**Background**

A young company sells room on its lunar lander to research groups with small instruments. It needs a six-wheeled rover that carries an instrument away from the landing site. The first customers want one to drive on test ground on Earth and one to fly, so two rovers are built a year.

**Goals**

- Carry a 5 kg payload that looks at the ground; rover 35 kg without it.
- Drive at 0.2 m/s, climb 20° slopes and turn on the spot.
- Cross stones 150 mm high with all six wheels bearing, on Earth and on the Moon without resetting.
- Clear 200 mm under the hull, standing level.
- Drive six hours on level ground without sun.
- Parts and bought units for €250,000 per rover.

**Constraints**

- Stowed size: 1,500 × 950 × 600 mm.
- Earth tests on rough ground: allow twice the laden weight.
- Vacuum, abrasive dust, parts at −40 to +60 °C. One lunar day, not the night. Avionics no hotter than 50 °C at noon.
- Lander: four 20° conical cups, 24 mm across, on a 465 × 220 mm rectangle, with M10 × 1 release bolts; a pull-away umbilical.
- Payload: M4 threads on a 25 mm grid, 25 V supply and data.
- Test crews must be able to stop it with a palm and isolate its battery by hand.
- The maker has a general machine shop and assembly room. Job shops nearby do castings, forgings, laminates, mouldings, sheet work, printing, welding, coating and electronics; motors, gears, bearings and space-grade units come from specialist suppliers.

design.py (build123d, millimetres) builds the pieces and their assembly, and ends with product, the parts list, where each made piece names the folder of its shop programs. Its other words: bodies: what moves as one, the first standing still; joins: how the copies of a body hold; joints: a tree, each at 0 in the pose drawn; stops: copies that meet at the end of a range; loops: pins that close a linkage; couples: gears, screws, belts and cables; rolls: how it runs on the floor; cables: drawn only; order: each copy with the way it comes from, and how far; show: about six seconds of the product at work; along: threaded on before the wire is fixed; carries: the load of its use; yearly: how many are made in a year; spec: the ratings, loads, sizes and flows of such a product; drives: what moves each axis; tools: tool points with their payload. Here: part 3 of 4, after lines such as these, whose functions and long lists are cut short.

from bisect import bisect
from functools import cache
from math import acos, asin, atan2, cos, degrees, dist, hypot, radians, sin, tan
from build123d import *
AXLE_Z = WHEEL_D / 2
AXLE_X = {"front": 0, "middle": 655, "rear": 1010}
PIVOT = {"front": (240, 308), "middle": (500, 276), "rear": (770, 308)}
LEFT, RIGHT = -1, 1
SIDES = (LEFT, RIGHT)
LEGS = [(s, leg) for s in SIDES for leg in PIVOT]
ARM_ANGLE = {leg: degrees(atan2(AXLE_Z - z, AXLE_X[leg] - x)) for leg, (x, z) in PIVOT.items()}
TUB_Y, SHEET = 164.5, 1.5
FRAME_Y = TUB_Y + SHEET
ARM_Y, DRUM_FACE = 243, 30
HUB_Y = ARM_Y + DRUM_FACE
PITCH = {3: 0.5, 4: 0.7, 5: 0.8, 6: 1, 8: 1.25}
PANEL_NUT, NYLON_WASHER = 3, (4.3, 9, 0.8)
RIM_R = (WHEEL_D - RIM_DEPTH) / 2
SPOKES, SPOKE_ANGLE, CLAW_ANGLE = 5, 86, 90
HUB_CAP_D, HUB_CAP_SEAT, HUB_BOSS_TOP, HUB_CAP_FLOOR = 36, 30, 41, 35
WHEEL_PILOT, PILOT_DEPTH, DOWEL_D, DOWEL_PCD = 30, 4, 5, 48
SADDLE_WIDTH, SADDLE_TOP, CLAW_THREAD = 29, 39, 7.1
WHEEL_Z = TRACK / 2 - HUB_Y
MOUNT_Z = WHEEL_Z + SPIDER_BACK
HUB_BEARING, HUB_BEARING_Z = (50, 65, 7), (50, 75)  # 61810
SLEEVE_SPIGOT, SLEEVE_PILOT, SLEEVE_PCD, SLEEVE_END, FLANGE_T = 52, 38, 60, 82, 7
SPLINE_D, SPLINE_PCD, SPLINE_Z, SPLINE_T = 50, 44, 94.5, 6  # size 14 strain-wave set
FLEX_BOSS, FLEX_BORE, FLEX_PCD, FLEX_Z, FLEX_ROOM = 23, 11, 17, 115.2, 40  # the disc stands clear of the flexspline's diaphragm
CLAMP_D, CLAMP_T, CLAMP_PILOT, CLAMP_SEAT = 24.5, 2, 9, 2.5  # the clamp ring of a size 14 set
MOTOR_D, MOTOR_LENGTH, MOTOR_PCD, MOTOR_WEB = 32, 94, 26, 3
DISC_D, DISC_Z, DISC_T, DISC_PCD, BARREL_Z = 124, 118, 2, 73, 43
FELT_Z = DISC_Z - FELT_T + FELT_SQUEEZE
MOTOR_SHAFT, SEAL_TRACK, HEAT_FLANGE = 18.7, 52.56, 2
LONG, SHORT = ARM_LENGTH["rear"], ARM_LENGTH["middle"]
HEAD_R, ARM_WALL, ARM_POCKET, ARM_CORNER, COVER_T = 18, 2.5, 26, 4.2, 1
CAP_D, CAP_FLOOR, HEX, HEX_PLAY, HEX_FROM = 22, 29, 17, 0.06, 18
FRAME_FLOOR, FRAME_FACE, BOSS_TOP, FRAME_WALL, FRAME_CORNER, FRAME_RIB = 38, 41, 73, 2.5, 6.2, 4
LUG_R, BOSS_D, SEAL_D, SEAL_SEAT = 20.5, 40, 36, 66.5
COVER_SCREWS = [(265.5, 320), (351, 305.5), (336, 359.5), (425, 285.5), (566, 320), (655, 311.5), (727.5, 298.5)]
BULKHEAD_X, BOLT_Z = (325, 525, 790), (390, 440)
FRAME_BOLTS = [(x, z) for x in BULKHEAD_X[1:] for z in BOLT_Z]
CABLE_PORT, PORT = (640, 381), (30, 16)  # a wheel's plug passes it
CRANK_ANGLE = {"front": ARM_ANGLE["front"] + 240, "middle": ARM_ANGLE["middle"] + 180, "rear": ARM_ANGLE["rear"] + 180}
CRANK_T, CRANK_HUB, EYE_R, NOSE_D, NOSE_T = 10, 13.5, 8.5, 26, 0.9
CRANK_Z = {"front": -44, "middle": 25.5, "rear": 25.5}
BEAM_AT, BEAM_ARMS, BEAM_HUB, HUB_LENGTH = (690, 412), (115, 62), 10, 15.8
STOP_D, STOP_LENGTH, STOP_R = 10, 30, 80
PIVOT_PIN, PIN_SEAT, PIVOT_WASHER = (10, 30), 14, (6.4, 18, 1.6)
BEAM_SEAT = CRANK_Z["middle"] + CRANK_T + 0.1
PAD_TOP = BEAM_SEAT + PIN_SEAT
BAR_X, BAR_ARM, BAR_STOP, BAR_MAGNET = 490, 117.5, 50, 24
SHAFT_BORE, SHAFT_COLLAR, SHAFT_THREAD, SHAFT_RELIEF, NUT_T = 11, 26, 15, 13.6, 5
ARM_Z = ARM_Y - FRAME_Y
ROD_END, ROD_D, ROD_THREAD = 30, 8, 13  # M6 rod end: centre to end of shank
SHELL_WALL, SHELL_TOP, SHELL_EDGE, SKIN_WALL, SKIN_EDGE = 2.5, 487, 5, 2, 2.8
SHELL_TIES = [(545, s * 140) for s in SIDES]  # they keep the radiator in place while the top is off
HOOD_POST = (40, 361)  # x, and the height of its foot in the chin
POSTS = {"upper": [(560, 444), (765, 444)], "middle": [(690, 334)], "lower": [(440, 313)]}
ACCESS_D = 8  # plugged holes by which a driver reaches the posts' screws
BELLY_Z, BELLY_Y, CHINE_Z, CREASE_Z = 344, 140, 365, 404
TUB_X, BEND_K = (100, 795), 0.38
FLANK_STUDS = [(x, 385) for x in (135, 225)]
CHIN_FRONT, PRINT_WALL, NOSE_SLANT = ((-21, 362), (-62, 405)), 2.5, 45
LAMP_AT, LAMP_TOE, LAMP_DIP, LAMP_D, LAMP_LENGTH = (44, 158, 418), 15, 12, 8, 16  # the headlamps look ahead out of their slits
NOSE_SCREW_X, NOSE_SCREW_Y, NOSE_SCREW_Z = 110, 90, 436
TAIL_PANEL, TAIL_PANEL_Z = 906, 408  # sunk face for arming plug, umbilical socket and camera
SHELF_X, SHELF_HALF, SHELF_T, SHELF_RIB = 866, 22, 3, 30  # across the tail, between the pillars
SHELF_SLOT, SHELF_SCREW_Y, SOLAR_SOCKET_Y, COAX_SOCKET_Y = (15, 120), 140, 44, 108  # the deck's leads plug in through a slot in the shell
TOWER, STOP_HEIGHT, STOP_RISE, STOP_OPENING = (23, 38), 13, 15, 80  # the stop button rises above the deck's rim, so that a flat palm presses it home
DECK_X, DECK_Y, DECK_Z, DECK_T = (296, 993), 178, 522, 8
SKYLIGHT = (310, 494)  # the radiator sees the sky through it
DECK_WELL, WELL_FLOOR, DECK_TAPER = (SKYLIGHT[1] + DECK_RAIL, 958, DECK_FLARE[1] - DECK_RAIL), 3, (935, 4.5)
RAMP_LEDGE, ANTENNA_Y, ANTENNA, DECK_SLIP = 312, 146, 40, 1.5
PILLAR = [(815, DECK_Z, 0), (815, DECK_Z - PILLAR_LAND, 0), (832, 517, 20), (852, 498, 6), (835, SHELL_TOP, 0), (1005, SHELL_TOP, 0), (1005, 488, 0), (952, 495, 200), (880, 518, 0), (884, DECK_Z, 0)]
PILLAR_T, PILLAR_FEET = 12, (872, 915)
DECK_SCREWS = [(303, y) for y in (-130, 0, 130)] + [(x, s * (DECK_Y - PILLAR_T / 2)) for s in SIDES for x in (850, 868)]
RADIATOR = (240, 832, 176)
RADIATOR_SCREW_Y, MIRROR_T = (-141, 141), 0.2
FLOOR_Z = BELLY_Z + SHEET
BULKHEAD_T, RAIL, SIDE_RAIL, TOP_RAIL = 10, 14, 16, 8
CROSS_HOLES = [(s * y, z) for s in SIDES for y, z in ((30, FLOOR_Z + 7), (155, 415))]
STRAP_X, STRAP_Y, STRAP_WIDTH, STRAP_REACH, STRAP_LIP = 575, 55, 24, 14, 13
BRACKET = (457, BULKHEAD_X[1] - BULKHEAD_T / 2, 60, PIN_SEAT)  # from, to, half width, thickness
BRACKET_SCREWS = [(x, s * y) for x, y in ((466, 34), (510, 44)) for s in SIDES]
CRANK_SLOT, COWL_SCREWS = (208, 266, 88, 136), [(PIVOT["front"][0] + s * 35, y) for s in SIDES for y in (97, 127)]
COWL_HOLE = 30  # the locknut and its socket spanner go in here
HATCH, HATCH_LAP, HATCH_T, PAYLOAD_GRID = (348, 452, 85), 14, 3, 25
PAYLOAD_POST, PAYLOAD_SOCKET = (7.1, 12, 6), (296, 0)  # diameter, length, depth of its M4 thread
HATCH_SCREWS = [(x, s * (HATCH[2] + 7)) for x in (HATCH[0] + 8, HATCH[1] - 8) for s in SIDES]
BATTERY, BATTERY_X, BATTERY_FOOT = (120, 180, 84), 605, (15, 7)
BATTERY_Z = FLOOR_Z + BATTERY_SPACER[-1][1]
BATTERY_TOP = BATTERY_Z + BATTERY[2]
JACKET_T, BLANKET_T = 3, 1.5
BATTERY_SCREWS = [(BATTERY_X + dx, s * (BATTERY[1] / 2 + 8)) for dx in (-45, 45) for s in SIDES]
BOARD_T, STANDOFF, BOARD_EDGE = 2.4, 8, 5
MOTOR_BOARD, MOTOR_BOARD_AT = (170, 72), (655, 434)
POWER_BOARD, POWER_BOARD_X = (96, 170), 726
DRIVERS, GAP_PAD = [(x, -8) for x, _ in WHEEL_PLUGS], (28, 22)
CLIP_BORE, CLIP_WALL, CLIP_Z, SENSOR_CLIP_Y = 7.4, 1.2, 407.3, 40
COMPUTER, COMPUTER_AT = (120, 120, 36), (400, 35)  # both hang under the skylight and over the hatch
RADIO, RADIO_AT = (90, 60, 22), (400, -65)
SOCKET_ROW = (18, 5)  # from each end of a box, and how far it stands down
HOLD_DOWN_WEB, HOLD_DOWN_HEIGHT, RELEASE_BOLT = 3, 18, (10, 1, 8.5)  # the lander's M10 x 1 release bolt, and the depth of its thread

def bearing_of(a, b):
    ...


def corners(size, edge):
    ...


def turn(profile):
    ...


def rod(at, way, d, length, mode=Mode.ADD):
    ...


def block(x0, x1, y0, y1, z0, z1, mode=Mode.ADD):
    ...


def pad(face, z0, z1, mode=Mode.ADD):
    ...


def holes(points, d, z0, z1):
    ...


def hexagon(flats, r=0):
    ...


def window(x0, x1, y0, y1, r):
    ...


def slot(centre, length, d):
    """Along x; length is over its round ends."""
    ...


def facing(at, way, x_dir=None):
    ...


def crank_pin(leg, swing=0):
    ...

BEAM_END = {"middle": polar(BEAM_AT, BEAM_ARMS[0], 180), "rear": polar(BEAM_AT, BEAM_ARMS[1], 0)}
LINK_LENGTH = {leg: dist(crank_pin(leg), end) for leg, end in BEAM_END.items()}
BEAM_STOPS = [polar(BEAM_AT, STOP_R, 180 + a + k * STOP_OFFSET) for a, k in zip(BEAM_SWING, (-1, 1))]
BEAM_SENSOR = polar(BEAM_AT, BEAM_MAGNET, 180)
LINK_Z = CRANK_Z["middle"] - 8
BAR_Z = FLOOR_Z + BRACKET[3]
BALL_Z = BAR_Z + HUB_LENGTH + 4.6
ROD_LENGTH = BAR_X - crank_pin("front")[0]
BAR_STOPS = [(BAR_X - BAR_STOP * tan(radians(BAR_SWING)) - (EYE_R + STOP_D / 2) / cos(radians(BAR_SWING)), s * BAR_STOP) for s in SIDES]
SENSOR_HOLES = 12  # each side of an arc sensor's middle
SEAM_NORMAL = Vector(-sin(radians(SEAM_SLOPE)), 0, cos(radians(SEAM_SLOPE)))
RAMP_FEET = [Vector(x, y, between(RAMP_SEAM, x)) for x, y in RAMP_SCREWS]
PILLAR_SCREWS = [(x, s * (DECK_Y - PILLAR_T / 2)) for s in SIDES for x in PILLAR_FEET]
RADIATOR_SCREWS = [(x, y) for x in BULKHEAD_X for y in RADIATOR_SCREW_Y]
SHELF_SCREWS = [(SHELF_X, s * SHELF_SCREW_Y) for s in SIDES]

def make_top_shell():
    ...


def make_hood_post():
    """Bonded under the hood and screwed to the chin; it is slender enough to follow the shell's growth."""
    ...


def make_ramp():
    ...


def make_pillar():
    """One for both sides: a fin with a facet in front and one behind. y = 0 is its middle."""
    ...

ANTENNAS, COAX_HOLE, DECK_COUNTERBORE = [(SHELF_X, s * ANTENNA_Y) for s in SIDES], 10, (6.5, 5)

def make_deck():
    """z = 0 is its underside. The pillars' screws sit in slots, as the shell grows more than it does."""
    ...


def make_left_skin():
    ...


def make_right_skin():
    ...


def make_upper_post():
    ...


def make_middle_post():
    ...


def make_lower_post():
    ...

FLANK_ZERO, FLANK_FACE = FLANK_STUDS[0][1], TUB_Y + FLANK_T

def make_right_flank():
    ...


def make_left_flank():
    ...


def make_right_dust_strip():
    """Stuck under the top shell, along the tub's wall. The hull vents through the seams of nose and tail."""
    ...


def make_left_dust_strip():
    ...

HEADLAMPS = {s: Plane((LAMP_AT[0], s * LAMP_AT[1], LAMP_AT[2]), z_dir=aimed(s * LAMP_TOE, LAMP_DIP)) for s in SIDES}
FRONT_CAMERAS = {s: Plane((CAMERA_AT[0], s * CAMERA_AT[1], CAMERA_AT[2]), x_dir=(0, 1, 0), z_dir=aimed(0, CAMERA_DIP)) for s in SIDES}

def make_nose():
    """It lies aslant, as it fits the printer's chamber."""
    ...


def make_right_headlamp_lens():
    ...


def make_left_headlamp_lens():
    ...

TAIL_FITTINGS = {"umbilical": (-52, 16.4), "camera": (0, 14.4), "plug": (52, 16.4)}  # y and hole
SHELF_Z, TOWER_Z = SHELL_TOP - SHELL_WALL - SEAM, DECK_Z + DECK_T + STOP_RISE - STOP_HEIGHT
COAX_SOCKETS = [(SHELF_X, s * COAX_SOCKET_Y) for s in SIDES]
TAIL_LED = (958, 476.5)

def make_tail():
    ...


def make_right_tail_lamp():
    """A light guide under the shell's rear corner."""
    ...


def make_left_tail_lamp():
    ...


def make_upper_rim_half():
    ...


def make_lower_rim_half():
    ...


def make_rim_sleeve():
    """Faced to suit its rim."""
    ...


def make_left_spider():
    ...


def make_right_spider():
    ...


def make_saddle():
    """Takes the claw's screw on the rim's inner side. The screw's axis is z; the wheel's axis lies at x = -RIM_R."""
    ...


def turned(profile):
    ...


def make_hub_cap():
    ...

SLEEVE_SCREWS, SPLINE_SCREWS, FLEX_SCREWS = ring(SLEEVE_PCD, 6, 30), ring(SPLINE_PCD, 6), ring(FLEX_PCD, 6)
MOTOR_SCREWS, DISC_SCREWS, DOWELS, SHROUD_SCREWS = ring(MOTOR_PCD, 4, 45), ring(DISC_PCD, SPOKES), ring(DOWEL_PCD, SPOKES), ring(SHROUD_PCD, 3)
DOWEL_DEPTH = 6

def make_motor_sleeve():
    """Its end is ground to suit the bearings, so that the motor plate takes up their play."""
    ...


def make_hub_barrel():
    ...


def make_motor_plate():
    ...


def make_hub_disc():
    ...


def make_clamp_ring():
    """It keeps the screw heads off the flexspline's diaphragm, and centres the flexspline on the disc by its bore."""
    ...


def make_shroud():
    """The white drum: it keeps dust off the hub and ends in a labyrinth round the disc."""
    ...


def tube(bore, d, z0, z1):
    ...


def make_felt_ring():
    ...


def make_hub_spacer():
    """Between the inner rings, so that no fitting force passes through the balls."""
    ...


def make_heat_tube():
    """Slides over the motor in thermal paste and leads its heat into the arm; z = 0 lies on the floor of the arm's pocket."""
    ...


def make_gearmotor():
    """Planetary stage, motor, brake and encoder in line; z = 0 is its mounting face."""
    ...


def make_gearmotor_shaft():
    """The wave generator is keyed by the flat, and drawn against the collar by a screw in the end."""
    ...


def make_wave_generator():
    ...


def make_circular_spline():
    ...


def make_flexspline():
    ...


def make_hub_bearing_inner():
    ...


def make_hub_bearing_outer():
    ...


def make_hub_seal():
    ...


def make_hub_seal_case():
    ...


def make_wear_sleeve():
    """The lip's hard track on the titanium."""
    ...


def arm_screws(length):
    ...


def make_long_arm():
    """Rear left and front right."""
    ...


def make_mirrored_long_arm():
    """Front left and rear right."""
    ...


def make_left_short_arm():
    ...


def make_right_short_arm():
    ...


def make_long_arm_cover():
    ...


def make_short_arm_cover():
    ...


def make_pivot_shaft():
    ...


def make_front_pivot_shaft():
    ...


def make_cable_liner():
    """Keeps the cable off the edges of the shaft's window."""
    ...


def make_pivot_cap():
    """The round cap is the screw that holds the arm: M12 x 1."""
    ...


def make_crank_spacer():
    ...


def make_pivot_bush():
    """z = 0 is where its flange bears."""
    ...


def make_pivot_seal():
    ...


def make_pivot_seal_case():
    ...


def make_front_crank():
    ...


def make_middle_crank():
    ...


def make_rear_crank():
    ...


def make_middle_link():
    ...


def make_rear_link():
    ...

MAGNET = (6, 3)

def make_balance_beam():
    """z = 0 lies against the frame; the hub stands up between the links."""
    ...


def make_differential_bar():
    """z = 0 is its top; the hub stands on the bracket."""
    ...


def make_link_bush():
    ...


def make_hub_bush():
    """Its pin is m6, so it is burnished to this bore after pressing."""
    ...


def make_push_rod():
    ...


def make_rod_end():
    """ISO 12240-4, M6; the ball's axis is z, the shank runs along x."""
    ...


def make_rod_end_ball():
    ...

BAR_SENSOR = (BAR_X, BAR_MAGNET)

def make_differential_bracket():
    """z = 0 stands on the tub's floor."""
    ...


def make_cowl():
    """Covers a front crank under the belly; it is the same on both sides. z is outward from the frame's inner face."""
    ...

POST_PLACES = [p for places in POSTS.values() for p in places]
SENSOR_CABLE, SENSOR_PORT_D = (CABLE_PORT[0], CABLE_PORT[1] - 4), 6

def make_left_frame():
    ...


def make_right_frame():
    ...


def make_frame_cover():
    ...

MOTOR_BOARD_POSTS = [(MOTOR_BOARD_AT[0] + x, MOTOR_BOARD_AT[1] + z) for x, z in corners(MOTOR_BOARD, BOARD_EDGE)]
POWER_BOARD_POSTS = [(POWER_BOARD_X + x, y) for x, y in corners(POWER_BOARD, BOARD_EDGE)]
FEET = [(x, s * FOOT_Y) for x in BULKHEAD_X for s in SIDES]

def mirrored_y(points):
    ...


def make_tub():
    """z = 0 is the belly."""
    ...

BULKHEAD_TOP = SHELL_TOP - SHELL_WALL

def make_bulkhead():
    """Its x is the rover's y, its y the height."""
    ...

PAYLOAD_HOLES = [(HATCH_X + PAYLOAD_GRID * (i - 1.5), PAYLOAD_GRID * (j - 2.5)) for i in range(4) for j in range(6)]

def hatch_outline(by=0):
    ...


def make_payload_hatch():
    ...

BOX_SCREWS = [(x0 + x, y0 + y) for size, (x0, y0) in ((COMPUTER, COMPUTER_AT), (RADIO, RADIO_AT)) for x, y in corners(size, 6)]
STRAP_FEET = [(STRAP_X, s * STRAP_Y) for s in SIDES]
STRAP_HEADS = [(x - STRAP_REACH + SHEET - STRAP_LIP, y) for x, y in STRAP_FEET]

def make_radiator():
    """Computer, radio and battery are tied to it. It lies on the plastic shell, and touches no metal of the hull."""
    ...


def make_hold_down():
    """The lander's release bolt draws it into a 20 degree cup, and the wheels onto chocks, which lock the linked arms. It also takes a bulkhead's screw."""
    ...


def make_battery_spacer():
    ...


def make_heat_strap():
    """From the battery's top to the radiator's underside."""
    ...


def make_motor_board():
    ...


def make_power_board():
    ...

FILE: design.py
# ================================================================ bought units
BATTERY_TAPS, STRAP_TAPS = ([(x - BATTERY_X, y) for x, y in points] for points in (BATTERY_SCREWS, STRAP_FEET))
BATTERY_SOCKET, HEATER_LEAD = (8, 12, 55, 70), (50, 60)  # how far it stands out, half width, from and to


def battery_foot(by=0):
    x, y = BATTERY[0] / 2 - 5 + by, BATTERY[1] / 2 + BATTERY_FOOT[0] + by
    return window(-x, x, -y, y, 5 + by)


def make_battery():
    (length, width, height), (out, y, z0, z1) = BATTERY, BATTERY_SOCKET
    with BuildPart() as battery:
        pad(window(-length / 2, length / 2, -width / 2, width / 2, 5), 0, height)
        pad(battery_foot(), 0, BATTERY_FOOT[1])
        block(length / 2, length / 2 + out, -y, y, z0, z1)  # keyed socket
        holes(BATTERY_TAPS, 4, 0, BATTERY_FOOT[1])
        holes(STRAP_TAPS, 4, height - 8, height)
    return battery.part


def make_battery_jacket():
    (length, width, height), (out, y, z0, z1) = BATTERY, BATTERY_SOCKET
    with BuildPart() as jacket:
        for by, mode in ((0.5 + JACKET_T, Mode.ADD), (0.5, Mode.SUBTRACT)):
            pad(window(-length / 2 - by, length / 2 + out + by, -width / 2 - by, width / 2 + by, 5 + by), -JACKET_T, height + by - 0.1, mode)
            pad(battery_foot(by), -JACKET_T, BATTERY_FOOT[1] + by - 0.5, mode)
        block(length / 2, length, -y, y, z0, z1, Mode.SUBTRACT)
        for x, v in STRAP_TAPS:
            pad(window(x - STRAP_REACH - 1, x + 13, v - STRAP_WIDTH / 2 - 1, v + STRAP_WIDTH / 2 + 1, 2), height, height + 5, Mode.SUBTRACT)
        holes([HEATER_LEAD], 8, height, height + 5)
    return jacket.part


def make_battery_mat():
    length, width, _ = BATTERY
    with BuildPart() as mat:
        pad(window(-length / 2, length / 2 + BATTERY_SOCKET[0], -width / 2, width / 2, 5), -JACKET_T, 0)
        pad(battery_foot(), -JACKET_T, 0)
        holes(BATTERY_TAPS, 12.5, -JACKET_T, 0)
    return mat.part


def make_belly_blanket():
    """Keeps the ground's heat and cold off the hull."""
    x0, x1, y = CRANK_SLOT[0] - 9, CRANK_SLOT[1] + 15, CRANK_SLOT[2] - 5
    with BuildPart() as blanket:
        pad(window(NOSE_SCREW_X + 6, TUB_X[1], 2 - BELLY_Y, BELLY_Y - 2, 5), -BLANKET_T, 0)
        pad(Sketch([hatch_outline(1), window(x0, x1, y, 150, 4), window(x0, x1, -150, -y, 4)]), -BLANKET_T, 0, Mode.SUBTRACT)
        holes(FEET + [PAYLOAD_SOCKET], 26, -BLANKET_T, 0)
        holes(BRACKET_SCREWS + BATTERY_SCREWS, 14, -BLANKET_T, 0)
    return blanket.part


def make_deck_blanket():
    """Keeps the heat of the cells off the radiator."""
    with BuildPart() as blanket:
        pad(window(SKYLIGHT[1], PILLAR[0][0] - 1, -DECK_WELL[2], DECK_WELL[2], 8), -1, 0)
    return blanket.part


def make_radiator_mirror():
    with BuildPart() as tiles:
        pad(window(RADIATOR[0] + 1, RADIATOR[1] - 1, 1 - RADIATOR[2], RADIATOR[2] - 1, 7), 0, MIRROR_T)
        holes(RADIATOR_SCREWS + STRAP_HEADS + BOX_SCREWS + SHELL_TIES, 10, 0, MIRROR_T)
    return tiles.part


def make_gap_pad():
    """Between a motor driver's vias and the tub's wall; it is drawn as it sits, squeezed."""
    with BuildPart() as piece:
        pad(window(-GAP_PAD[0] / 2, GAP_PAD[0] / 2, -GAP_PAD[1] / 2, GAP_PAD[1] / 2, 1), SHEET - STANDOFF, 0)
    return piece.part


def make_battery_heater():
    with BuildPart() as heater:
        pad(window(-30, 30, -70, 70, 3), 0, 0.4)
    return heater.part


def avionics_box(size):
    """It hangs under the radiator from z = 0, with two rows of sockets that face down, toward the hatch."""
    with BuildPart() as box:
        pad(window(-size[0] / 2, size[0] / 2, -size[1] / 2, size[1] / 2, 3), -size[2], 0)
        for x in (SOCKET_ROW[0] - size[0] / 2, size[0] / 2 - SOCKET_ROW[0]):
            block(x - 6, x + 6, 5 - size[1] / 2, size[1] / 2 - 5, -size[2] - SOCKET_ROW[1], -size[2])
        holes(corners(size, 6), 3, -8, 0)
    return box.part


def make_computer():
    return avionics_box(COMPUTER)


def make_radio():
    return avionics_box(RADIO)


def make_camera():
    """It looks along +z from its flange."""
    with BuildPart() as camera:
        pad(window(-18, 18, -10, 10, 2), -2, 0)
        block(-10, 10, -10, 10, -18, -2)
        turn([(0, 0, 0), (14, 0, 0), (14, 16, 0.5), (11, 16, 0), (10, 15, 0), (0, 15.5, 0)])
        holes([(-14, 0), (14, 0)], 3.2, -2, 0)
    return camera.part


def make_angle_sensor():
    with BuildPart() as sensor:
        pad(window(-SENSOR_HOLES - 4, SENSOR_HOLES + 4, -5, 5, 4), 0, 2)
        block(-7.5, 7.5, -5, 5, 2, 4.5)
        holes([(-SENSOR_HOLES, 0), (SENSOR_HOLES, 0)], 3.2, 0, 2)
    return sensor.part


def make_magnet():
    return turned([(0, 0, 0), (MAGNET[0], 0, 0.15), (MAGNET[0], MAGNET[1], 0.15), (0, MAGNET[1], 0)])


def make_solar_panel():
    """It leaves the stop button, the antennas and the deck's screws free."""
    x0, x1, y = DECK_WELL
    with BuildPart() as panel:
        pad(window(x0 + 1, x1 - 1, 1 - y, y - 1, 8), 0, 1.2)
        holes([(SHELF_X, 0)], STOP_OPENING + 2, 0, 2)
        for s in SIDES:
            pad(window(SHELF_X - ANTENNA / 2 - 2, SHELF_X + ANTENNA / 2 + 1, *sorted((s * (ANTENNA_Y - ANTENNA / 2 - 1), s * DECK_Y)), 3), 0, 2, Mode.SUBTRACT)
        add([Solid.make_box(0.9, 2 * y, 1, Plane((x0 + (x1 - x0) * k / 11, -y, 1))) for k in range(1, 11)], mode=Mode.SUBTRACT)  # between the cells
        add([Solid.make_box(x1 - x0, 0.9, 1, Plane((x0, y * k / 3 - 0.45, 1))) for k in range(-2, 3)], mode=Mode.SUBTRACT)
    return panel.part


def make_antenna():
    with BuildPart() as antenna:
        pad(window(-ANTENNA / 2, ANTENNA / 2, -ANTENNA / 2, ANTENNA / 2, 3), 0, 4)
    return antenna.part


def make_stop_button():
    """M16 x 1, for a 16 mm panel hole."""
    return turned([(0, -34, 0), (14, -34, 0), (14, -10, 0), (16, -10, 0.5), (16, 0, 0), (19, 0, 0), (19, 2, 0), (13, 2, 0), (13, 6, 0), (25, 6, 0), (25, STOP_HEIGHT, 2.5), (0, STOP_HEIGHT, 0)])


def panel_socket(thread, behind, front):
    """z = 0 is the panel's face; a nut draws its flange down."""
    body = 0.8 * thread
    return turned([(0, -behind, 0), (body, -behind, 0), (body, -9, 0), (thread, -9, 0.4), (thread, 0, 0), (thread + 4, 0, 0), (thread + 4, 2, 0), (thread, 2, 0), (thread, front, 0.8), (0, front, 0)])


ARMING_PLUG, UMBILICAL_SOCKET, ROUND_SOCKET, COAX_SOCKET = (16, 24, 20), (16, 18, 10), (12, 16, 12), (6.35, 14, 10)  # thread, length behind the panel and before it


def make_arming_plug():
    return panel_socket(*ARMING_PLUG)


def make_umbilical_socket():
    return panel_socket(*UMBILICAL_SOCKET)


def make_round_socket():
    return panel_socket(*ROUND_SOCKET)


def make_coax_socket():
    return panel_socket(*COAX_SOCKET)


def make_headlamp():
    return turned([(0, -1.5, 0), (LAMP_D + 2, -1.5, 0), (LAMP_D + 2, 0, 0), (LAMP_D, 0, 0), (LAMP_D, LAMP_LENGTH, 1.5), (0, LAMP_LENGTH, 0)])


def make_lamp():
    return turned([(0, 0, 0), (5.8, 0, 0), (5.8, 1, 0), (5, 1, 0), (5, 8.6, 1.8), (0, 8.6, 0)])


def grommet(hole, bore, wall):
    """A sleeve that is bonded by its flange."""
    return turned([(bore, -2, 0.3), (hole + 6, -2, 0.5), (hole + 6, 0, 0), (hole - 0.3, 0, 0), (hole - 0.3, wall + 2, 0.3), (bore, wall + 2, 0.3)])


def make_grommet():
    """Slit, so that it goes round the cables once their plugs are through."""
    with BuildPart() as piece:
        pad(slot((0, 0), PORT[0] + 6, PORT[1] + 6), -2, 0)
        pad(slot((0, 0), PORT[0] - 0.3, PORT[1] - 0.3), 0, SHEET + 2)
        holes([(0, 0)], 13, -2, SHEET + 2)
        block(0, PORT[0], -0.15, 0.15, -2, SHEET + 2, Mode.SUBTRACT)
    return piece.part


def blanking_plug(hole):
    return turned([(0, -1.2, 0), (hole + 4, -1.2, 0.4), (hole + 4, 0, 0), (hole + 0.4, 0, 0), (hole + 0.4, 4, 0.7), (0, 4, 0)])


def make_blanking_plug():
    return blanking_plug(ACCESS_D)


def make_cowl_plug():
    return blanking_plug(COWL_HOLE)


def make_cable_clip():
    """z = 0 is its bonded face; the cables run along x."""
    middle = (-BULKHEAD_T / 2, 0, CLIP_WALL + CLIP_BORE / 2)
    with BuildPart() as clip:
        block(-BULKHEAD_T / 2, BULKHEAD_T / 2, -7, 7, 0, CLIP_WALL + 0.5)
        rod(middle, (1, 0, 0), CLIP_BORE + 2 * CLIP_WALL - 0.2, BULKHEAD_T)
        rod(middle, (1, 0, 0), CLIP_BORE, BULKHEAD_T, Mode.SUBTRACT)
        block(-BULKHEAD_T, BULKHEAD_T, -0.8, 0.8, middle[2], 20, Mode.SUBTRACT)
    return clip.part


def make_sensor_grommet():
    return grommet(SENSOR_PORT_D, 3.6, FRAME_FACE - FRAME_FLOOR)


# ================================================================ standard parts
def with_socket(profile, flats, top, depth):
    with BuildPart() as screw:
        turn(profile)
        pad(hexagon(flats), top - depth, top, Mode.SUBTRACT)
    return screw.part


def shank(d, length):
    return [(0, -length, 0), (d, -length, 0.1 * d), (d, 0, 0)]


def cap_screw(d, length):
    head, flats = {3: (5.5, 2.5), 4: (7, 3), 5: (8.5, 4), 6: (10, 5), 8: (13, 6)}[d]
    return with_socket(shank(d, length) + [(head, 0, 0), (head, d, 0.1 * d), (0, d, 0)], flats, d, 0.55 * d)


def button_screw(d, length):
    k = 0.55 * d
    return with_socket(shank(d, length) + [(1.9 * d, 0, 0), (1.9 * d, 0.2 * k, 0), (1.5 * d, 0.7 * k, 0), (0.9 * d, k, 0), (0, k, 0)], {3: 2, 4: 2.5, 5: 3, 6: 4}[d], k, 0.6 * k)


def tapping_screw(d, length):
    k = 0.83 * d
    with BuildPart() as screw:
        turn([(0, -length, 0), (0.2 * d, -length, 0), (d, 0.8 * d - length, 0), (d, 0, 0), (1.89 * d, 0, 0), (1.89 * d, k, 0.35 * k), (0, k, 0)])
        block(-0.45 * d, 0.45 * d, -0.3, 0.3, 0.4 * k, k, Mode.SUBTRACT)
        block(-0.3, 0.3, -0.45 * d, 0.45 * d, 0.4 * k, k, Mode.SUBTRACT)
    return screw.part


LINK_SCREW = (8, 8, 6, 11)  # ISO 7379: shoulder, its length, thread, its length


def make_link_screw():
    """z = 0 is the end of its shoulder."""
    d, length, thread, depth = LINK_SCREW
    return with_socket(shank(thread, depth) + [(d - 0.02, 0, 0), (d - 0.02, length, 0), (13, length, 0), (13, length + 5.5, 0.5), (0, length + 5.5, 0)], d / 2, length + 5.5, 3)


def make_pivot_pin():
    """ISO 8735; a screw and washer in its end keep the lever on."""
    d, length = PIVOT_PIN
    return turned([(0, 0, 0), (d, 0, 1), (d, length, 0.4), (6, length, 0), (6, length - 10, 0), (0, length - 10, 0)])


def washer(bore, d, t):
    return tube(bore, d, 0, t)


def nut(d, flats, height):
    with BuildPart() as piece:
        pad(hexagon(flats), 0, height)
        holes([(0, 0)], d, 0, height)
    return piece.part


def make_locknut():
    """KM 2."""
    with BuildPart() as piece:
        turn([(SHAFT_THREAD, 0, 0), (25, 0, 1), (25, NUT_T, 0.3), (SHAFT_THREAD, NUT_T, 0)])
        add([Rot(0, 0, 90 * k) * Solid.make_box(3, 4, NUT_T, Plane((10.5, -2, 0))) for k in range(4)], mode=Mode.SUBTRACT)
    return piece.part


def pin(d, length):
    return turned([(0, 0, 0), (d, 0, 0.1 * d), (d, length, 0.1 * d), (0, length, 0)])


def make_payload_post():
    """z = 0 is the hatch's inner face. The head is drawn on it, but is pressed into it and locked by the metal that flows"""
    d, length, depth = PAYLOAD_POST
    return turned([(0, -0.6, 0), (d + 1.6, -0.6, 0), (d + 1.6, 0, 0), (d, 0, 0), (d, length, 0.3), (4, length, 0), (4, length - depth, 0), (0, length - depth, 0)])


def make_clinch_nut():
    return turned([(4, -0.9, 0), (5.4, -0.9, 0), (5.4, 0, 0), (7.9, 0, 0), (7.9, 2, 0), (4, 2, 0)])


# ================================================================ places
FLIP = Rot(180, 0, 0)
UP, DOWN, FORE, AFT = (0, 0, 1), (0, 0, -1), (-1, 0, 0), (1, 0, 0)
FRONT_LEGS = [(s, "front") for s in SIDES]
MIDDLE_LEGS = [(s, "middle") for s in SIDES]
REAR_LEGS = [(s, "rear") for s in SIDES]
BEAM_LEGS = [leg for leg in LEGS if leg not in FRONT_LEGS]
LONG_LEGS = [leg for leg in LEGS if leg not in MIDDLE_LEGS]
PLAIN_LEGS, MIRRORED_LEGS = [(LEFT, "rear"), (RIGHT, "front")], [(LEFT, "front"), (RIGHT, "rear")]


def side(s, place, y, angle=0):
    """At (x, height) and y from the centre plane: z outward, x at an angle in the side view."""
    return Plane((place[0], s * y, place[1]), x_dir=(cos(radians(angle)), 0, sin(radians(angle))), z_dir=(0, s, 0)).location


def on_frame(s, place, z, angle=0):
    return side(s, place, FRAME_Y + z, angle)


def on_pivot(s, leg, z):
    return on_frame(s, PIVOT[leg], z, ARM_ANGLE[leg])


def on_hub(s, leg, z=0):
    return side(s, (AXLE_X[leg], AXLE_Z), HUB_Y + z, ARM_ANGLE[leg])


def on_wheel(s, leg, z=0, angle=SPOKE_ANGLE):
    return side(s, (AXLE_X[leg], AXLE_Z), HUB_Y + z, angle)


def on_crank(s, leg):
    return on_frame(s, PIVOT[leg], CRANK_Z[leg], CRANK_ANGLE[leg])


def on_link(s, leg):
    return on_frame(s, crank_pin(leg), LINK_Z + 0.1, bearing_of(crank_pin(leg), BEAM_END[leg]))


def hand(s, leg):
    return 1 if (leg == "front") == (s == RIGHT) else -1


def pivot_bushes(s, leg):
    return on_pivot(s, leg, 0 if leg == "front" else FRAME_FLOOR), on_pivot(s, leg, SEAL_SEAT) * FLIP


def arm_cover_place(s, leg):
    return on_pivot(s, leg, ARM_Z) * (Pos(0, 0, -COVER_T) if hand(s, leg) > 0 else FLIP)


def claws(s, leg):
    return [on_wheel(s, leg, WHEEL_Z, CLAW_ANGLE + 360 * k / SPOKES) * Pos(RIM_R, 0, 0) * FLIP for k in range(SPOKES)]


def rod_ends(s):
    return side(s, crank_pin("front"), BAR_ARM), Location((BAR_X, s * BAR_ARM, BALL_Z), (0, 0, 180))


BAR_PLACE = facing((BAR_X, 0, BAR_Z + 0.1 + HUB_LENGTH), DOWN, (0, 1, 0))
BOARD_Y, POWER_BOARD_Z = TUB_Y - STANDOFF, BELLY_Z + STANDOFF
MOTOR_BOARD_PLACE = {s: facing((MOTOR_BOARD_AT[0], s * BOARD_Y, MOTOR_BOARD_AT[1]), (0, -s, 0), (s, 0, 0)) for s in SIDES}
POWER_BOARD_PLACE = Pos(POWER_BOARD_X, 0, POWER_BOARD_Z)

CAMERAS = [FRONT_CAMERAS[s].location for s in SIDES] + [facing((TAIL_PANEL - 9, 0, TAIL_PANEL_Z), AFT, (0, 1, 0))]
SENSORS = [on_frame(s, BEAM_SENSOR, FRAME_FACE, 90) for s in SIDES] + [Pos(*BAR_SENSOR, BAR_Z)]
TAIL_LAMPS = [side(s, TAIL_LED, 167.6) for s in SIDES]
SENSOR_CLIP = Pos(BULKHEAD_X[1], SENSOR_CLIP_Y, FLOOR_Z + RAIL)  # keeps the sensor's lead out of the differential bar's way
UMBILICAL_PLACE, ARMING_PLACE = (facing((TAIL_PANEL, TAIL_FITTINGS[name][0], TAIL_PANEL_Z), AFT) for name in ("umbilical", "plug"))
STOP_PLACE, SOLAR_PLACE, PAYLOAD_PLACE = Pos(SHELF_X, 0, TOWER_Z), Pos(SHELF_X, SOLAR_SOCKET_Y, SHELF_Z), Pos(*PAYLOAD_SOCKET, BELLY_Z) * FLIP
COAX_PLACES = [Pos(*p, SHELF_Z) for p in COAX_SOCKETS]
PIVOT_PINS = [on_frame(s, BEAM_AT, PAD_TOP) * FLIP for s in SIDES] + [Pos(BAR_X, 0, FLOOR_Z)]
INSULATED = [Pos(*p, SHELL_TOP + SHEET) for p in RADIATOR_SCREWS] + [Pos(*p, BELLY_Z) * FLIP for p in BATTERY_SCREWS] + [Pos(*p, SHELL_TOP) for p in SHELF_SCREWS]  # screws on nylon washers
ON_WASHER = Pos(0, 0, NYLON_WASHER[2])
WINDOW_Y, PANEL_Z = TUB_Y - SHEET - SIDE_RAIL, DECK_Z + WELL_FLOOR
HOLD_DOWNS, MIDDLE_FEET = [p for p in FEET if p[0] != BULKHEAD_X[1]], [p for p in FEET if p[0] == BULKHEAD_X[1]]

if __name__ == "__main__":
    def copies(part, places):
        return [place * part for place in places]

    assembly = Compound(children=[
        Pos(0, 0, BELLY_Z) * make_tub(),  # Tub-1
        *copies(make_bulkhead(), [facing((x - BULKHEAD_T / 2, 0, 0), AFT, (0, 1, 0)) for x in BULKHEAD_X]),  # Bulkhead
        *copies(make_hold_down(), [Pos(*p, BELLY_Z) for p in HOLD_DOWNS]),  # Hold-down
        *copies(cap_screw(5, 16), [Pos(*p, BELLY_Z - HOLD_DOWN_WEB) * FLIP for p in HOLD_DOWNS]),  # Hold-down screw
        *copies(cap_screw(5, 12), [Pos(*p, BELLY_Z) * FLIP for p in MIDDLE_FEET]),  # Floor screw
        *copies(cap_screw(5, 25), [side(s, (BULKHEAD_X[0], BOLT_Z[1]), WINDOW_Y) * FLIP for s in SIDES]),  # Wall screw
        *copies(nut(5, 8, 4.7), [side(s, (BULKHEAD_X[0], BOLT_Z[1]), TUB_Y) for s in SIDES]),  # Wall nut
        *copies(make_clinch_nut(), [Pos(*p, FLOOR_Z) for p in HATCH_SCREWS]),  # Hatch nut
        Pos(0, 0, BELLY_Z - HATCH_T) * make_payload_hatch(),  # Payload hatch-1
        *copies(make_payload_post(), [Pos(*p, BELLY_Z) * FLIP for p in PAYLOAD_HOLES]),  # Payload post
        *copies(button_screw(4, 8), [Pos(*p, BELLY_Z - HATCH_T) * FLIP for p in HATCH_SCREWS]),  # Hatch screw
        Pos(0, 0, BELLY_Z) * make_belly_blanket(),  # Belly blanket-1
        # skins
        Pos(0, 0, 0) * make_top_shell(),  # Top shell-1
        Pos(0, 0, 0) * make_hood_post(),  # Hood post-1
        Pos(HOOD_POST[0], 0, HOOD_POST[1] - 3.5) * FLIP * tapping_screw(3.5, 13),  # Hood screw-1
        *copies(tapping_screw(3.5, 13), [p * ON_WASHER for p in INSULATED[10:]]),  # Shelf screw
        *copies(washer(*NYLON_WASHER), INSULATED),  # Nylon washer
        Pos(0, 0, 0) * make_left_dust_strip(),  # Left dust strip-1
        Pos(0, 0, 0) * make_right_dust_strip(),  # Right dust strip-1
        Rot(-NOSE_SLANT, 0, 0) * make_nose(),  # Nose-1
        *copies(tapping_screw(3.5, 13), [Pos(NOSE_SCREW_X, s * NOSE_SCREW_Y, BELLY_Z) * FLIP for s in SIDES] + [side(s, (NOSE_SCREW_X, NOSE_SCREW_Z), TUB_Y) for s in SIDES]),  # Nose screw
        Pos(0, 0, 0) * make_left_headlamp_lens(),  # Left headlamp lens-1
        Pos(0, 0, 0) * make_right_headlamp_lens(),  # Right headlamp lens-1
        Pos(0, 0, 0) * make_tail(),  # Tail-1
        *copies(tapping_screw(3.5, 22), [facing((BULKHEAD_X[2] - BULKHEAD_T / 2, y, z), FORE) for y, z in CROSS_HOLES]),  # Tail screw
        Pos(0, 0, 0) * make_left_tail_lamp(),  # Left tail lamp-1
        Pos(0, 0, 0) * make_right_tail_lamp(),  # Right tail lamp-1
        side(RIGHT, (0, FLANK_ZERO), -FLANK_FACE) * make_left_flank(),  # Left flank-1
        side(LEFT, (0, FLANK_ZERO), -FLANK_FACE) * make_right_flank(),  # Right flank-1
        *copies(turned([(0, 0, 0), (3, 0, 0), (3, 8, 0.35), (0, 8, 0)]), [side(s, p, FLANK_FACE) * FLIP for s in SIDES for p in FLANK_STUDS]),  # Flank stud
        *copies(nut(3, 5.5, 2.4), [side(s, p, TUB_Y - SHEET) * FLIP for s in SIDES for p in FLANK_STUDS]),  # Flank nut
        on_frame(LEFT, (0, 0), 0) * make_left_skin(),  # Left skin-1
        on_frame(RIGHT, (0, 0), 0) * make_right_skin(),  # Right skin-1
        *copies(make_upper_post(), [on_frame(s, p, FRAME_FACE, 180 * (s == RIGHT)) for s in SIDES for p in POSTS["upper"]]),  # Upper post
        *copies(make_middle_post(), [on_frame(s, p, FRAME_FACE, 180 * (s == RIGHT)) for s in SIDES for p in POSTS["middle"]]),  # Middle post
        *copies(make_lower_post(), [on_frame(s, p, FRAME_FACE, 180 * (s == RIGHT)) for s in SIDES for p in POSTS["lower"]]),  # Lower post
        *copies(tapping_screw(3.5, 13), [on_frame(s, p, FRAME_FLOOR) * FLIP for s in SIDES for p in POST_PLACES]),  # Post screw
        *copies(make_blanking_plug(), [side(s, p, TUB_Y - SHEET * (p in POSTS["upper"])) for s in SIDES for p in POST_PLACES]),  # Blanking plug
        # deck
        Pos(0, 0, 0) * make_ramp(),  # Ramp-1
        *copies(tapping_screw(3.5, 13), [facing(foot - SEAM_NORMAL * SHELL_WALL, -SEAM_NORMAL) for foot in RAMP_FEET]),  # Ramp screw
        *copies(make_pillar(), [Pos(0, s * (DECK_Y - PILLAR_T / 2), 0) for s in SIDES]),  # Pillar
        *copies(tapping_screw(3.5, 13), [Pos(*p, SHELL_TOP - SHELL_WALL) * FLIP for p in PILLAR_SCREWS]),  # Pillar screw
        Pos(0, 0, DECK_Z) * make_deck(),  # Deck-1
        *copies(tapping_screw(2.9, 9.5), [Pos(*p, DECK_Z + DECK_T - DECK_COUNTERBORE[1]) for p in DECK_SCREWS]),  # Deck screw
        Pos(0, 0, PANEL_Z) * make_solar_panel(),  # Solar panel-1
        *copies(make_antenna(), [Pos(*p, PANEL_Z) for p in ANTENNAS]),  # Antenna
        Pos(0, 0, DECK_Z) * make_deck_blanket(),  # Deck blanket-1
        Pos(0, 0, SHELL_TOP) * make_radiator(),  # Radiator-1
        Pos(0, 0, SHELL_TOP + SHEET) * make_radiator_mirror(),  # Radiator mirror-1
        *copies(button_screw(4, 12), [p * ON_WASHER for p in INSULATED[:6]]),  # Radiator screw
        *copies(button_screw(3, 8), [Pos(*p, SHELL_TOP + SHEET) for p in SHELL_TIES]),  # Tie screw
        *copies(nut(3, 5.5, 2.4), [Pos(*p, BULKHEAD_TOP) * FLIP for p in SHELL_TIES]),  # Tie nut
        # side frames and pivots
        on_frame(LEFT, (0, 0), 0) * make_left_frame(),  # Left frame-1
        on_frame(RIGHT, (0, 0), 0) * make_right_frame(),  # Right frame-1
        *copies(make_frame_cover(), [side(LEFT, (0, 0), TUB_Y), side(LEFT, (0, 0), -FRAME_Y)]),  # Frame cover
        *copies(button_screw(3, 8), [side(s, p, TUB_Y) * FLIP for s in SIDES for p in COVER_SCREWS]),  # Frame cover screw
        *copies(cap_screw(5, 30), [side(s, p, WINDOW_Y) * FLIP for s in SIDES for p in FRAME_BOLTS]),  # Frame bolt
        *copies(make_grommet(), [side(s, CABLE_PORT, TUB_Y - SHEET) for s in SIDES]),  # Grommet
        *copies(make_sensor_grommet(), [on_frame(s, SENSOR_CABLE, FRAME_FACE) * FLIP for s in SIDES]),  # Sensor grommet
        *copies(make_pivot_bush(), [p for leg in LEGS for p in pivot_bushes(*leg)]),  # Pivot bush
        *copies(make_pivot_seal_case(), [on_pivot(*leg, BOSS_TOP - 4) for leg in LEGS]),  # Pivot seal case
        *copies(make_pivot_seal(), [on_pivot(*leg, BOSS_TOP - 4) for leg in LEGS]),  # Pivot seal
        *copies(make_front_pivot_shaft(), [on_pivot(*leg, 0) for leg in FRONT_LEGS]),  # Front pivot shaft
        *copies(make_pivot_shaft(), [on_pivot(*leg, 0) for leg in BEAM_LEGS]),  # Pivot shaft
        *copies(make_cable_liner(), [on_pivot(*leg, 0) for leg in LEGS]),  # Cable liner
        *copies(make_locknut(), [on_crank(*leg) * Pos(0, 0, -NUT_T) for leg in LEGS]),  # Locknut
        *copies(make_pivot_cap(), [on_pivot(*leg, ARM_Z + CAP_FLOOR) for leg in LEGS]),  # Pivot cap
        # balance beams
        *copies(make_middle_crank(), [on_crank(*leg) for leg in MIDDLE_LEGS]),  # Middle crank
        *copies(make_rear_crank(), [on_crank(*leg) for leg in REAR_LEGS]),  # Rear crank
        *copies(make_balance_beam(), [on_frame(s, BEAM_AT, BEAM_SEAT - 0.1) * FLIP for s in SIDES]),  # Balance beam
        *copies(make_hub_bush(), [on_frame(s, BEAM_AT, BEAM_SEAT - 0.1) * FLIP for s in SIDES] + [BAR_PLACE]),  # Hub bush
        *copies(make_pivot_pin(), PIVOT_PINS),  # Pivot pin
        *copies(washer(*PIVOT_WASHER), [p * Pos(0, 0, PIVOT_PIN[1]) for p in PIVOT_PINS]),  # Pivot washer
        *copies(button_screw(6, 10), [p * Pos(0, 0, PIVOT_PIN[1] + PIVOT_WASHER[2]) for p in PIVOT_PINS]),  # Pivot screw
        *copies(make_middle_link(), [on_link(*leg) for leg in MIDDLE_LEGS]),  # Middle link
        *copies(make_rear_link(), [on_link(*leg) for leg in REAR_LEGS]),  # Rear link
        *copies(make_link_bush(), [on_link(s, leg) * Pos(x, 0, 0) for s, leg in BEAM_LEGS for x in (0, LINK_LENGTH[leg])]),  # Link bush
        *copies(make_link_screw(), [on_frame(s, p, CRANK_Z[leg]) * FLIP for s, leg in BEAM_LEGS for p in (crank_pin(leg), BEAM_END[leg])]),  # Link screw
        *copies(pin(STOP_D, STOP_LENGTH), [on_frame(s, p, PAD_TOP - STOP_LENGTH) for s in SIDES for p in BEAM_STOPS] + [Pos(*p, FLOOR_Z) for p in BAR_STOPS]),  # Stop pin
        *copies(make_magnet(), [on_frame(s, BEAM_SENSOR, BEAM_SEAT - 0.1) * FLIP for s in SIDES] + [BAR_PLACE * Pos(BAR_MAGNET, 0, CRANK_T - MAGNET[1])]),  # Magnet
        *copies(make_angle_sensor(), SENSORS),  # Angle sensor
        *copies(button_screw(3, 5), [p * Pos(s * SENSOR_HOLES, 0, 2) for p in SENSORS for s in SIDES]),  # Sensor screw
        # differential
        *copies(make_crank_spacer(), [on_crank(*leg) * Pos(0, 0, CRANK_T + NOSE_T) for leg in FRONT_LEGS]),  # Crank spacer
        *copies(make_front_crank(), [on_crank(*leg) for leg in FRONT_LEGS]),  # Front crank
        *copies(make_cowl(), [side(LEFT, PIVOT["front"], FRAME_Y), side(RIGHT, PIVOT["front"], FRAME_Y, 180)]),  # Cowl
        *copies(tapping_screw(2.9, 9.5), [Pos(*p, FLOOR_Z) for p in mirrored_y(COWL_SCREWS)]),  # Cowl screw
        *copies(make_cowl_plug(), [side(s, PIVOT["front"], CRANK_SLOT[2] - 2) for s in SIDES]),  # Cowl plug
        Pos(0, 0, FLOOR_Z) * make_differential_bracket(),  # Differential bracket-1
        *copies(button_screw(5, 10), [Pos(*p, BELLY_Z) * FLIP for p in BRACKET_SCREWS]),  # Bracket foot screw
        *copies(cap_screw(4, 16), [facing((BRACKET[1] + BULKHEAD_T, y, z), AFT) for y, z in CROSS_HOLES[::2]]),  # Bracket screw
        BAR_PLACE * make_differential_bar(),  # Differential bar-1
        *copies(make_push_rod(), [facing((BAR_X - ROD_LENGTH / 2, s * BAR_ARM, BALL_Z), AFT) for s in SIDES]),  # Push rod
        *copies(make_rod_end(), [p for s in SIDES for p in rod_ends(s)]),  # Rod end
        *copies(make_rod_end_ball(), [p for s in SIDES for p in rod_ends(s)]),  # Rod end ball
        *copies(nut(6, 10, 3), [p * Pos(ROD_END, 0, 0) * Rot(0, 90, 0) for s in SIDES for p in rod_ends(s)]),  # Rod nut
        *copies(cap_screw(6, 18), [p for s in SIDES for p in (rod_ends(s)[0] * FLIP * Pos(0, 0, 4.5), rod_ends(s)[1] * Pos(0, 0, 4.5))]),  # Rod end screw
        # arms
        *copies(make_long_arm(), [on_pivot(*leg, ARM_Z) for leg in PLAIN_LEGS]),  # Long arm
        *copies(make_mirrored_long_arm(), [on_pivot(*leg, ARM_Z) for leg in MIRRORED_LEGS]),  # Mirrored long arm
        on_pivot(LEFT, "middle", ARM_Z) * make_left_short_arm(),  # Left short arm-1
        on_pivot(RIGHT, "middle", ARM_Z) * make_right_short_arm(),  # Right short arm-1
        *copies(make_long_arm_cover(), [arm_cover_place(*leg) for leg in LONG_LEGS]),  # Long arm cover
        *copies(make_short_arm_cover(), [arm_cover_place(*leg) for leg in MIDDLE_LEGS]),  # Short arm cover
        *copies(button_screw(3, 6), [on_pivot(*leg, ARM_Z - COVER_T) * Pos(x, hand(*leg) * y, 0) * FLIP for leg in LONG_LEGS for x, y in arm_screws(LONG)]),  # Long cover screw
        *copies(button_screw(3, 6), [on_pivot(*leg, ARM_Z - COVER_T) * Pos(x, hand(*leg) * y, 0) * FLIP for leg in MIDDLE_LEGS for x, y in arm_screws(SHORT)]),  # Short cover screw
        # hub drives
        *copies(make_shroud(), [on_hub(*leg) for leg in LEGS]),  # Shroud
        *copies(tapping_screw(3.5, 13), [on_hub(*leg, ARM_POCKET - DRUM_FACE) * Pos(*p) * FLIP for leg in LEGS for p in SHROUD_SCREWS]),  # Shroud screw
        *copies(make_felt_ring(), [on_hub(*leg, FELT_Z) for leg in LEGS]),  # Felt ring
        *copies(make_motor_sleeve(), [on_hub(*leg) for leg in LEGS]),  # Motor sleeve
        *copies(make_heat_tube(), [on_hub(*leg, ARM_POCKET - DRUM_FACE) for leg in LEGS]),  # Heat tube
        *copies(cap_screw(4, 12), [on_hub(*leg, ARM_POCKET - DRUM_FACE - HEAT_FLANGE) * Pos(*p) * FLIP for leg in LEGS for p in SLEEVE_SCREWS]),  # Sleeve screw
        *copies(make_wear_sleeve(), [on_hub(*leg, BARREL_Z - 1.5) for leg in LEGS]),  # Wear sleeve
        *copies(make_hub_spacer(), [on_hub(*leg, HUB_BEARING_Z[0] + HUB_BEARING[2]) for leg in LEGS]),  # Hub spacer
        *copies(make_hub_bearing_inner(), [on_hub(*leg, z) for leg in LEGS for z in HUB_BEARING_Z]),  # Hub bearing inner
        *copies(make_hub_bearing_outer(), [on_hub(*leg, z) for leg in LEGS for z in HUB_BEARING_Z]),  # Hub bearing outer
        *copies(make_hub_seal(), [on_hub(*leg, BARREL_Z + 1) for leg in LEGS]),  # Hub seal
        *copies(make_hub_seal_case(), [on_hub(*leg, BARREL_Z + 1) for leg in LEGS]),  # Hub seal case
        *copies(make_hub_barrel(), [on_wheel(*leg) for leg in LEGS]),  # Hub barrel
        *copies(make_motor_plate(), [on_hub(*leg) for leg in LEGS]),  # Motor plate
        *copies(make_gearmotor(), [on_hub(*leg, SLEEVE_END) for leg in LEGS]),  # Gearmotor
        *copies(make_gearmotor_shaft(), [on_hub(*leg, SLEEVE_END) for leg in LEGS]),  # Gearmotor shaft
        *copies(cap_screw(3, 8), [on_hub(*leg, SLEEVE_END + MOTOR_WEB) * Pos(*p) for leg in LEGS for p in MOTOR_SCREWS]),  # Motor screw
        *copies(make_wave_generator(), [on_hub(*leg, SPLINE_Z) for leg in LEGS]),  # Wave generator
        *copies(washer(3.2, 9, 0.8), [on_hub(*leg, SPLINE_Z + 6.5) for leg in LEGS]),  # Generator washer
        *copies(button_screw(3, 8), [on_hub(*leg, SPLINE_Z + 6.5 + 0.8) for leg in LEGS]),  # Generator screw
        *copies(make_circular_spline(), [on_hub(*leg, SPLINE_Z) for leg in LEGS]),  # Circular spline
        *copies(cap_screw(3, 25), [on_hub(*leg, SPLINE_Z + SPLINE_T) * Pos(*p) for leg in LEGS for p in SPLINE_SCREWS]),  # Spline screw
        *copies(make_flexspline(), [on_wheel(*leg) for leg in LEGS]),  # Flexspline
        *copies(make_clamp_ring(), [on_wheel(*leg) for leg in LEGS]),  # Clamp ring
        *copies(cap_screw(4, 12), [on_wheel(*leg, FLEX_Z - CLAMP_T) * Pos(*p) * FLIP for leg in LEGS for p in FLEX_SCREWS]),  # Flexspline screw
        *copies(make_hub_disc(), [on_wheel(*leg) for leg in LEGS]),  # Hub disc
        *copies(cap_screw(3, 8), [on_wheel(*leg, DISC_Z + DISC_T) * Pos(*p) for leg in LEGS for p in DISC_SCREWS]),  # Disc screw
        *copies(pin(DOWEL_D, 12), [on_wheel(*leg, MOUNT_Z - DOWEL_DEPTH) * Pos(*p) for leg in LEGS for p in DOWELS]),  # Wheel dowel
        # wheels
        *copies(make_left_spider(), [on_wheel(*leg, WHEEL_Z, 0) for leg in LEGS[:3]]),  # Left spider
        *copies(make_right_spider(), [on_wheel(*leg, WHEEL_Z, 0) for leg in LEGS[3:]]),  # Right spider
        *copies(make_upper_rim_half(), [on_wheel(*leg, WHEEL_Z, 180 * (leg[0] == RIGHT)) for leg in LEGS]),  # Upper rim half
        *copies(make_lower_rim_half(), [on_wheel(*leg, WHEEL_Z, 180 * (leg[0] == RIGHT)) for leg in LEGS]),  # Lower rim half
        *copies(make_rim_sleeve(), [p for leg in LEGS for p in claws(*leg)]),  # Rim sleeve
        *copies(make_saddle(), [p for leg in LEGS for p in claws(*leg)]),  # Saddle
        *copies(cap_screw(4, 80), [p * Pos(0, 0, SADDLE_TOP) for leg in LEGS for p in claws(*leg)]),  # Claw screw
        *copies(cap_screw(8, 16), [on_wheel(*leg, WHEEL_Z + HUB_CAP_FLOOR) for leg in LEGS]),  # Wheel screw
        *copies(make_hub_cap(), [on_wheel(*leg, WHEEL_Z) for leg in LEGS]),  # Hub cap
        # electrics
        Pos(BATTERY_X, 0, BATTERY_Z) * make_battery(),  # Battery-1
        *copies(make_battery_spacer(), [Pos(*p, FLOOR_Z) for p in BATTERY_SCREWS]),  # Battery spacer
        *copies(button_screw(4, 16), [p * ON_WASHER for p in INSULATED[6:10]]),  # Battery screw
        Pos(BATTERY_X + 24, 0, BATTERY_TOP) * make_battery_heater(),  # Battery heater-1
        Pos(BATTERY_X, 0, BATTERY_Z) * make_battery_mat(),  # Battery mat-1
        Pos(BATTERY_X, 0, BATTERY_Z) * make_battery_jacket(),  # Battery jacket-1
        *copies(make_heat_strap(), [Location((*p, BATTERY_TOP), (0, 0, 90)) for p in STRAP_FEET]),  # Heat strap
        *copies(make_clinch_nut(), [Pos(*p, SHELL_TOP - SHEET) * FLIP for p in STRAP_HEADS]),  # Strap nut
        *copies(button_screw(4, 8), [Pos(*p, BATTERY_TOP + SHEET) for p in STRAP_FEET] + [Pos(*p, SHELL_TOP + SHEET) for p in STRAP_HEADS]),  # Strap screw
        *copies(tube(3, 4.2, 0, STANDOFF), [side(s, p, TUB_Y) * FLIP for s in SIDES for p in MOTOR_BOARD_POSTS] + [Pos(*p, BELLY_Z) for p in POWER_BOARD_POSTS]),  # Standoff
        *copies(make_motor_board(), MOTOR_BOARD_PLACE.values()),  # Motor board
        *copies(make_gap_pad(), [place * Pos(*p) for place in MOTOR_BOARD_PLACE.values() for p in DRIVERS]),  # Gap pad
        POWER_BOARD_PLACE * make_power_board(),  # Power board-1
        *copies(button_screw(3, 6), [side(s, p, BOARD_Y - BOARD_T) * FLIP for s in SIDES for p in MOTOR_BOARD_POSTS] + [Pos(*p, POWER_BOARD_Z + BOARD_T) for p in POWER_BOARD_POSTS]),  # Board screw
        Pos(*COMPUTER_AT, SHELL_TOP) * make_computer(),  # Computer-1
        Pos(*RADIO_AT, SHELL_TOP) * make_radio(),  # Radio-1
        *copies(button_screw(3, 8), [Pos(*p, SHELL_TOP + SHEET) for p in BOX_SCREWS]),  # Box screw
        *copies(make_cable_clip(), [side(s, (x, CLIP_Z), WINDOW_Y) * FLIP for s in SIDES for x in BULKHEAD_X[:2]] + [SENSOR_CLIP]),  # Cable clip
        *copies(make_camera(), CAMERAS),  # Camera
        *copies(tapping_screw(2.9, 9.5), [p * Pos(s * 14, 0, -2) * FLIP for p in CAMERAS for s in SIDES]),  # Camera screw
        *copies(make_headlamp(), [HEADLAMPS[s].location for s in SIDES]),  # Headlamp
        *copies(make_lamp(), TAIL_LAMPS),  # Lamp
        STOP_PLACE * make_stop_button(),  # Stop button-1
        STOP_PLACE * Pos(0, 0, -SHELF_T - PANEL_NUT) * nut(16, 19, PANEL_NUT),  # Stop button nut-1
        ARMING_PLACE * make_arming_plug(),  # Arming plug-1
        ARMING_PLACE * Pos(0, 0, -2 - PANEL_NUT) * nut(16, 19, PANEL_NUT),  # Arming plug nut-1
        UMBILICAL_PLACE * make_umbilical_socket(),  # Umbilical socket-1
        UMBILICAL_PLACE * Pos(0, 0, -2 - PANEL_NUT) * nut(16, 19, PANEL_NUT),  # Umbilical nut-1
        SOLAR_PLACE * make_round_socket(),  # Solar socket-1
        PAYLOAD_PLACE * make_round_socket(),  # Payload socket-1
        *copies(nut(12, 15, PANEL_NUT), [SOLAR_PLACE * Pos(0, 0, -SHELF_T - PANEL_NUT), PAYLOAD_PLACE * Pos(0, 0, -SHEET - PANEL_NUT)]),  # Socket nut
        *copies(make_coax_socket(), COAX_PLACES),  # Coax socket
        *copies(nut(COAX_SOCKET[0], 8, PANEL_NUT), [p * Pos(0, 0, -SHELF_T - PANEL_NUT) for p in COAX_PLACES]),  # Coax nut
    ])


# ================================================================ product
AL7075, AL6061, AL5052 = "aluminium 7075-T6", "aluminium 6061-T6", "aluminium 5052-H32"
TITANIUM = "titanium grade 2"
WHITE, PALE, DARK, SLATE = "#f4f4f2 paint", "#d4d5d6 paint", "#303133 paint", "#5c606a anodised aluminium"
# Open cut edges are broken 0.2 to 0.3 before coating, by chamfer mill, tumbler or brush wheel; the breaks are not drawn.
MADE = [  # material, finish, pieces
    ("PC", WHITE, ["Top shell"]),
    ("PC", PALE, ["Left skin", "Right skin"]),  # a crush warning is painted on each, above the gap between middle and rear tyres
    ("PA12", WHITE, ["Nose", "Ramp", "Pillar", "Shroud"]),
    ("PA12", "#b4b5b6 paint", ["Tail"]),
    ("PA12", "#303133 plastic", ["Cowl", "Hood post", "Upper post", "Middle post", "Lower post", "Cable liner"]),
    ("resin", "#0c0c0e plastic", ["Left headlamp lens", "Right headlamp lens"]),
    ("resin", "#d0202a plastic", ["Left tail lamp", "Right tail lamp"]),
    (AL5052, "#b4b5b6 paint", ["Left flank", "Right flank"]),
    (AL5052, DARK, ["Tub", "Frame cover", "Payload hatch"]),
    (AL5052, "#5d7880 paint", ["Radiator"]),
    (AL5052, WHITE, ["Long arm cover", "Short arm cover"]),
    (AL6061, WHITE, ["Deck"]),
    (AL7075, "#303133 anodised aluminium", ["Left frame", "Right frame"]),
    (AL6061, "aluminium", ["Bulkhead", "Rim sleeve", "Heat tube"]),
    (AL6061, "#727272 anodised aluminium", ["Upper rim half", "Lower rim half"]),
    (AL7075, WHITE, ["Long arm", "Mirrored long arm", "Left short arm", "Right short arm"]),
    (AL7075, SLATE, ["Left spider", "Right spider", "Saddle", "Hub cap"]),
    (AL7075, "#424242 anodised aluminium", ["Hub disc"]),
    (AL7075, "aluminium", ["Motor plate", "Front crank", "Middle crank", "Rear crank", "Middle link", "Rear link", "Balance beam", "Differential bar", "Differential bracket"]),
    ("alloy steel 42CrMo4", "nickel", ["Pivot shaft", "Front pivot shaft", "Clamp ring"]),
    (TITANIUM, "titanium", ["Motor sleeve", "Hub barrel", "Pivot cap", "Crank spacer", "Push rod", "Hold-down", "Hub spacer"]),
    ("phenolic laminate", "#8a5a2b plastic", ["Battery spacer"]),
    ("copper", "copper", ["Heat strap"]),
    ("felt", "grey felt", ["Felt ring"]),  # aramid
    ("FR4", "green", ["Motor board", "Power board"])]
STANDARD = {  # every metal thread is set with thread locker, the locknuts and pivot caps too
    "ISO4762 M3x8": ["Motor screw", "Disc screw"], "ISO4762 M3x25": ["Spline screw"], "ISO4762 M4x12": ["Sleeve screw", "Flexspline screw"], "ISO4762 M4x16": ["Bracket screw"],
    "ISO4762 M4x80": ["Claw screw"], "ISO4762 M5x12": ["Floor screw"], "ISO4762 M5x16": ["Hold-down screw"], "ISO4762 M5x25": ["Wall screw"], "ISO4762 M5x30": ["Frame bolt"],
    "ISO4762 M6x18": ["Rod end screw"], "ISO4762 M8x16": ["Wheel screw"], "ISO7380 M3x5": ["Sensor screw"], "ISO7380 M3x6": ["Board screw", "Long cover screw", "Short cover screw"],
    "ISO7380 M3x8": ["Frame cover screw", "Box screw", "Tie screw", "Generator screw"], "ISO7380 M4x8": ["Hatch screw", "Strap screw"], "ISO7380 M4x12": ["Radiator screw"],
    "ISO7380 M4x16": ["Battery screw"], "ISO7380 M5x10": ["Bracket foot screw"], "ISO7380 M6x10": ["Pivot screw"], "TAPPING 2.9x9.5": ["Deck screw", "Cowl screw", "Camera screw"],
    "TAPPING 3.5x13": ["Nose screw", "Post screw", "Ramp screw", "Pillar screw", "Shroud screw", "Hood screw", "Shelf screw"], "TAPPING 3.5x22": ["Tail screw"],
    "ISO4032 M3": ["Flank nut", "Tie nut"], "ISO4032 M5": ["Wall nut"], "ISO4035 M6": ["Rod nut"], "ISO2338 5x12": ["Wheel dowel"], "NYLON M4": ["Nylon washer"],
    "CLINCH M4": ["Hatch nut", "Strap nut"], "STANDOFF M3x8": ["Standoff"], "STUD M3x8": ["Flank stud"], "MAGNET 6x3": ["Magnet"]}


def threads(points, d, z0, z1, male=False, pitch=None):
    return [{"male": male, "d": d, "pitch": pitch or PITCH[d], "from": [*p, z0], "to": [*p, z1]} for p in points]


def unit(name, grams, finish="stainless steel", material="stainless steel 420", **more):
    return {"bought": name, "grams": grams, "finish": finish, "material": material, **more}


def socket_unit(name, grams, d, pitch=1):
    return unit(name, grams, threads=threads(AXIS, d, 0, -9, True, pitch))


def nut_unit(name, grams, d, pitch=1):
    return unit(name, grams, threads=threads(AXIS, d, 0, PANEL_NUT, pitch=pitch))
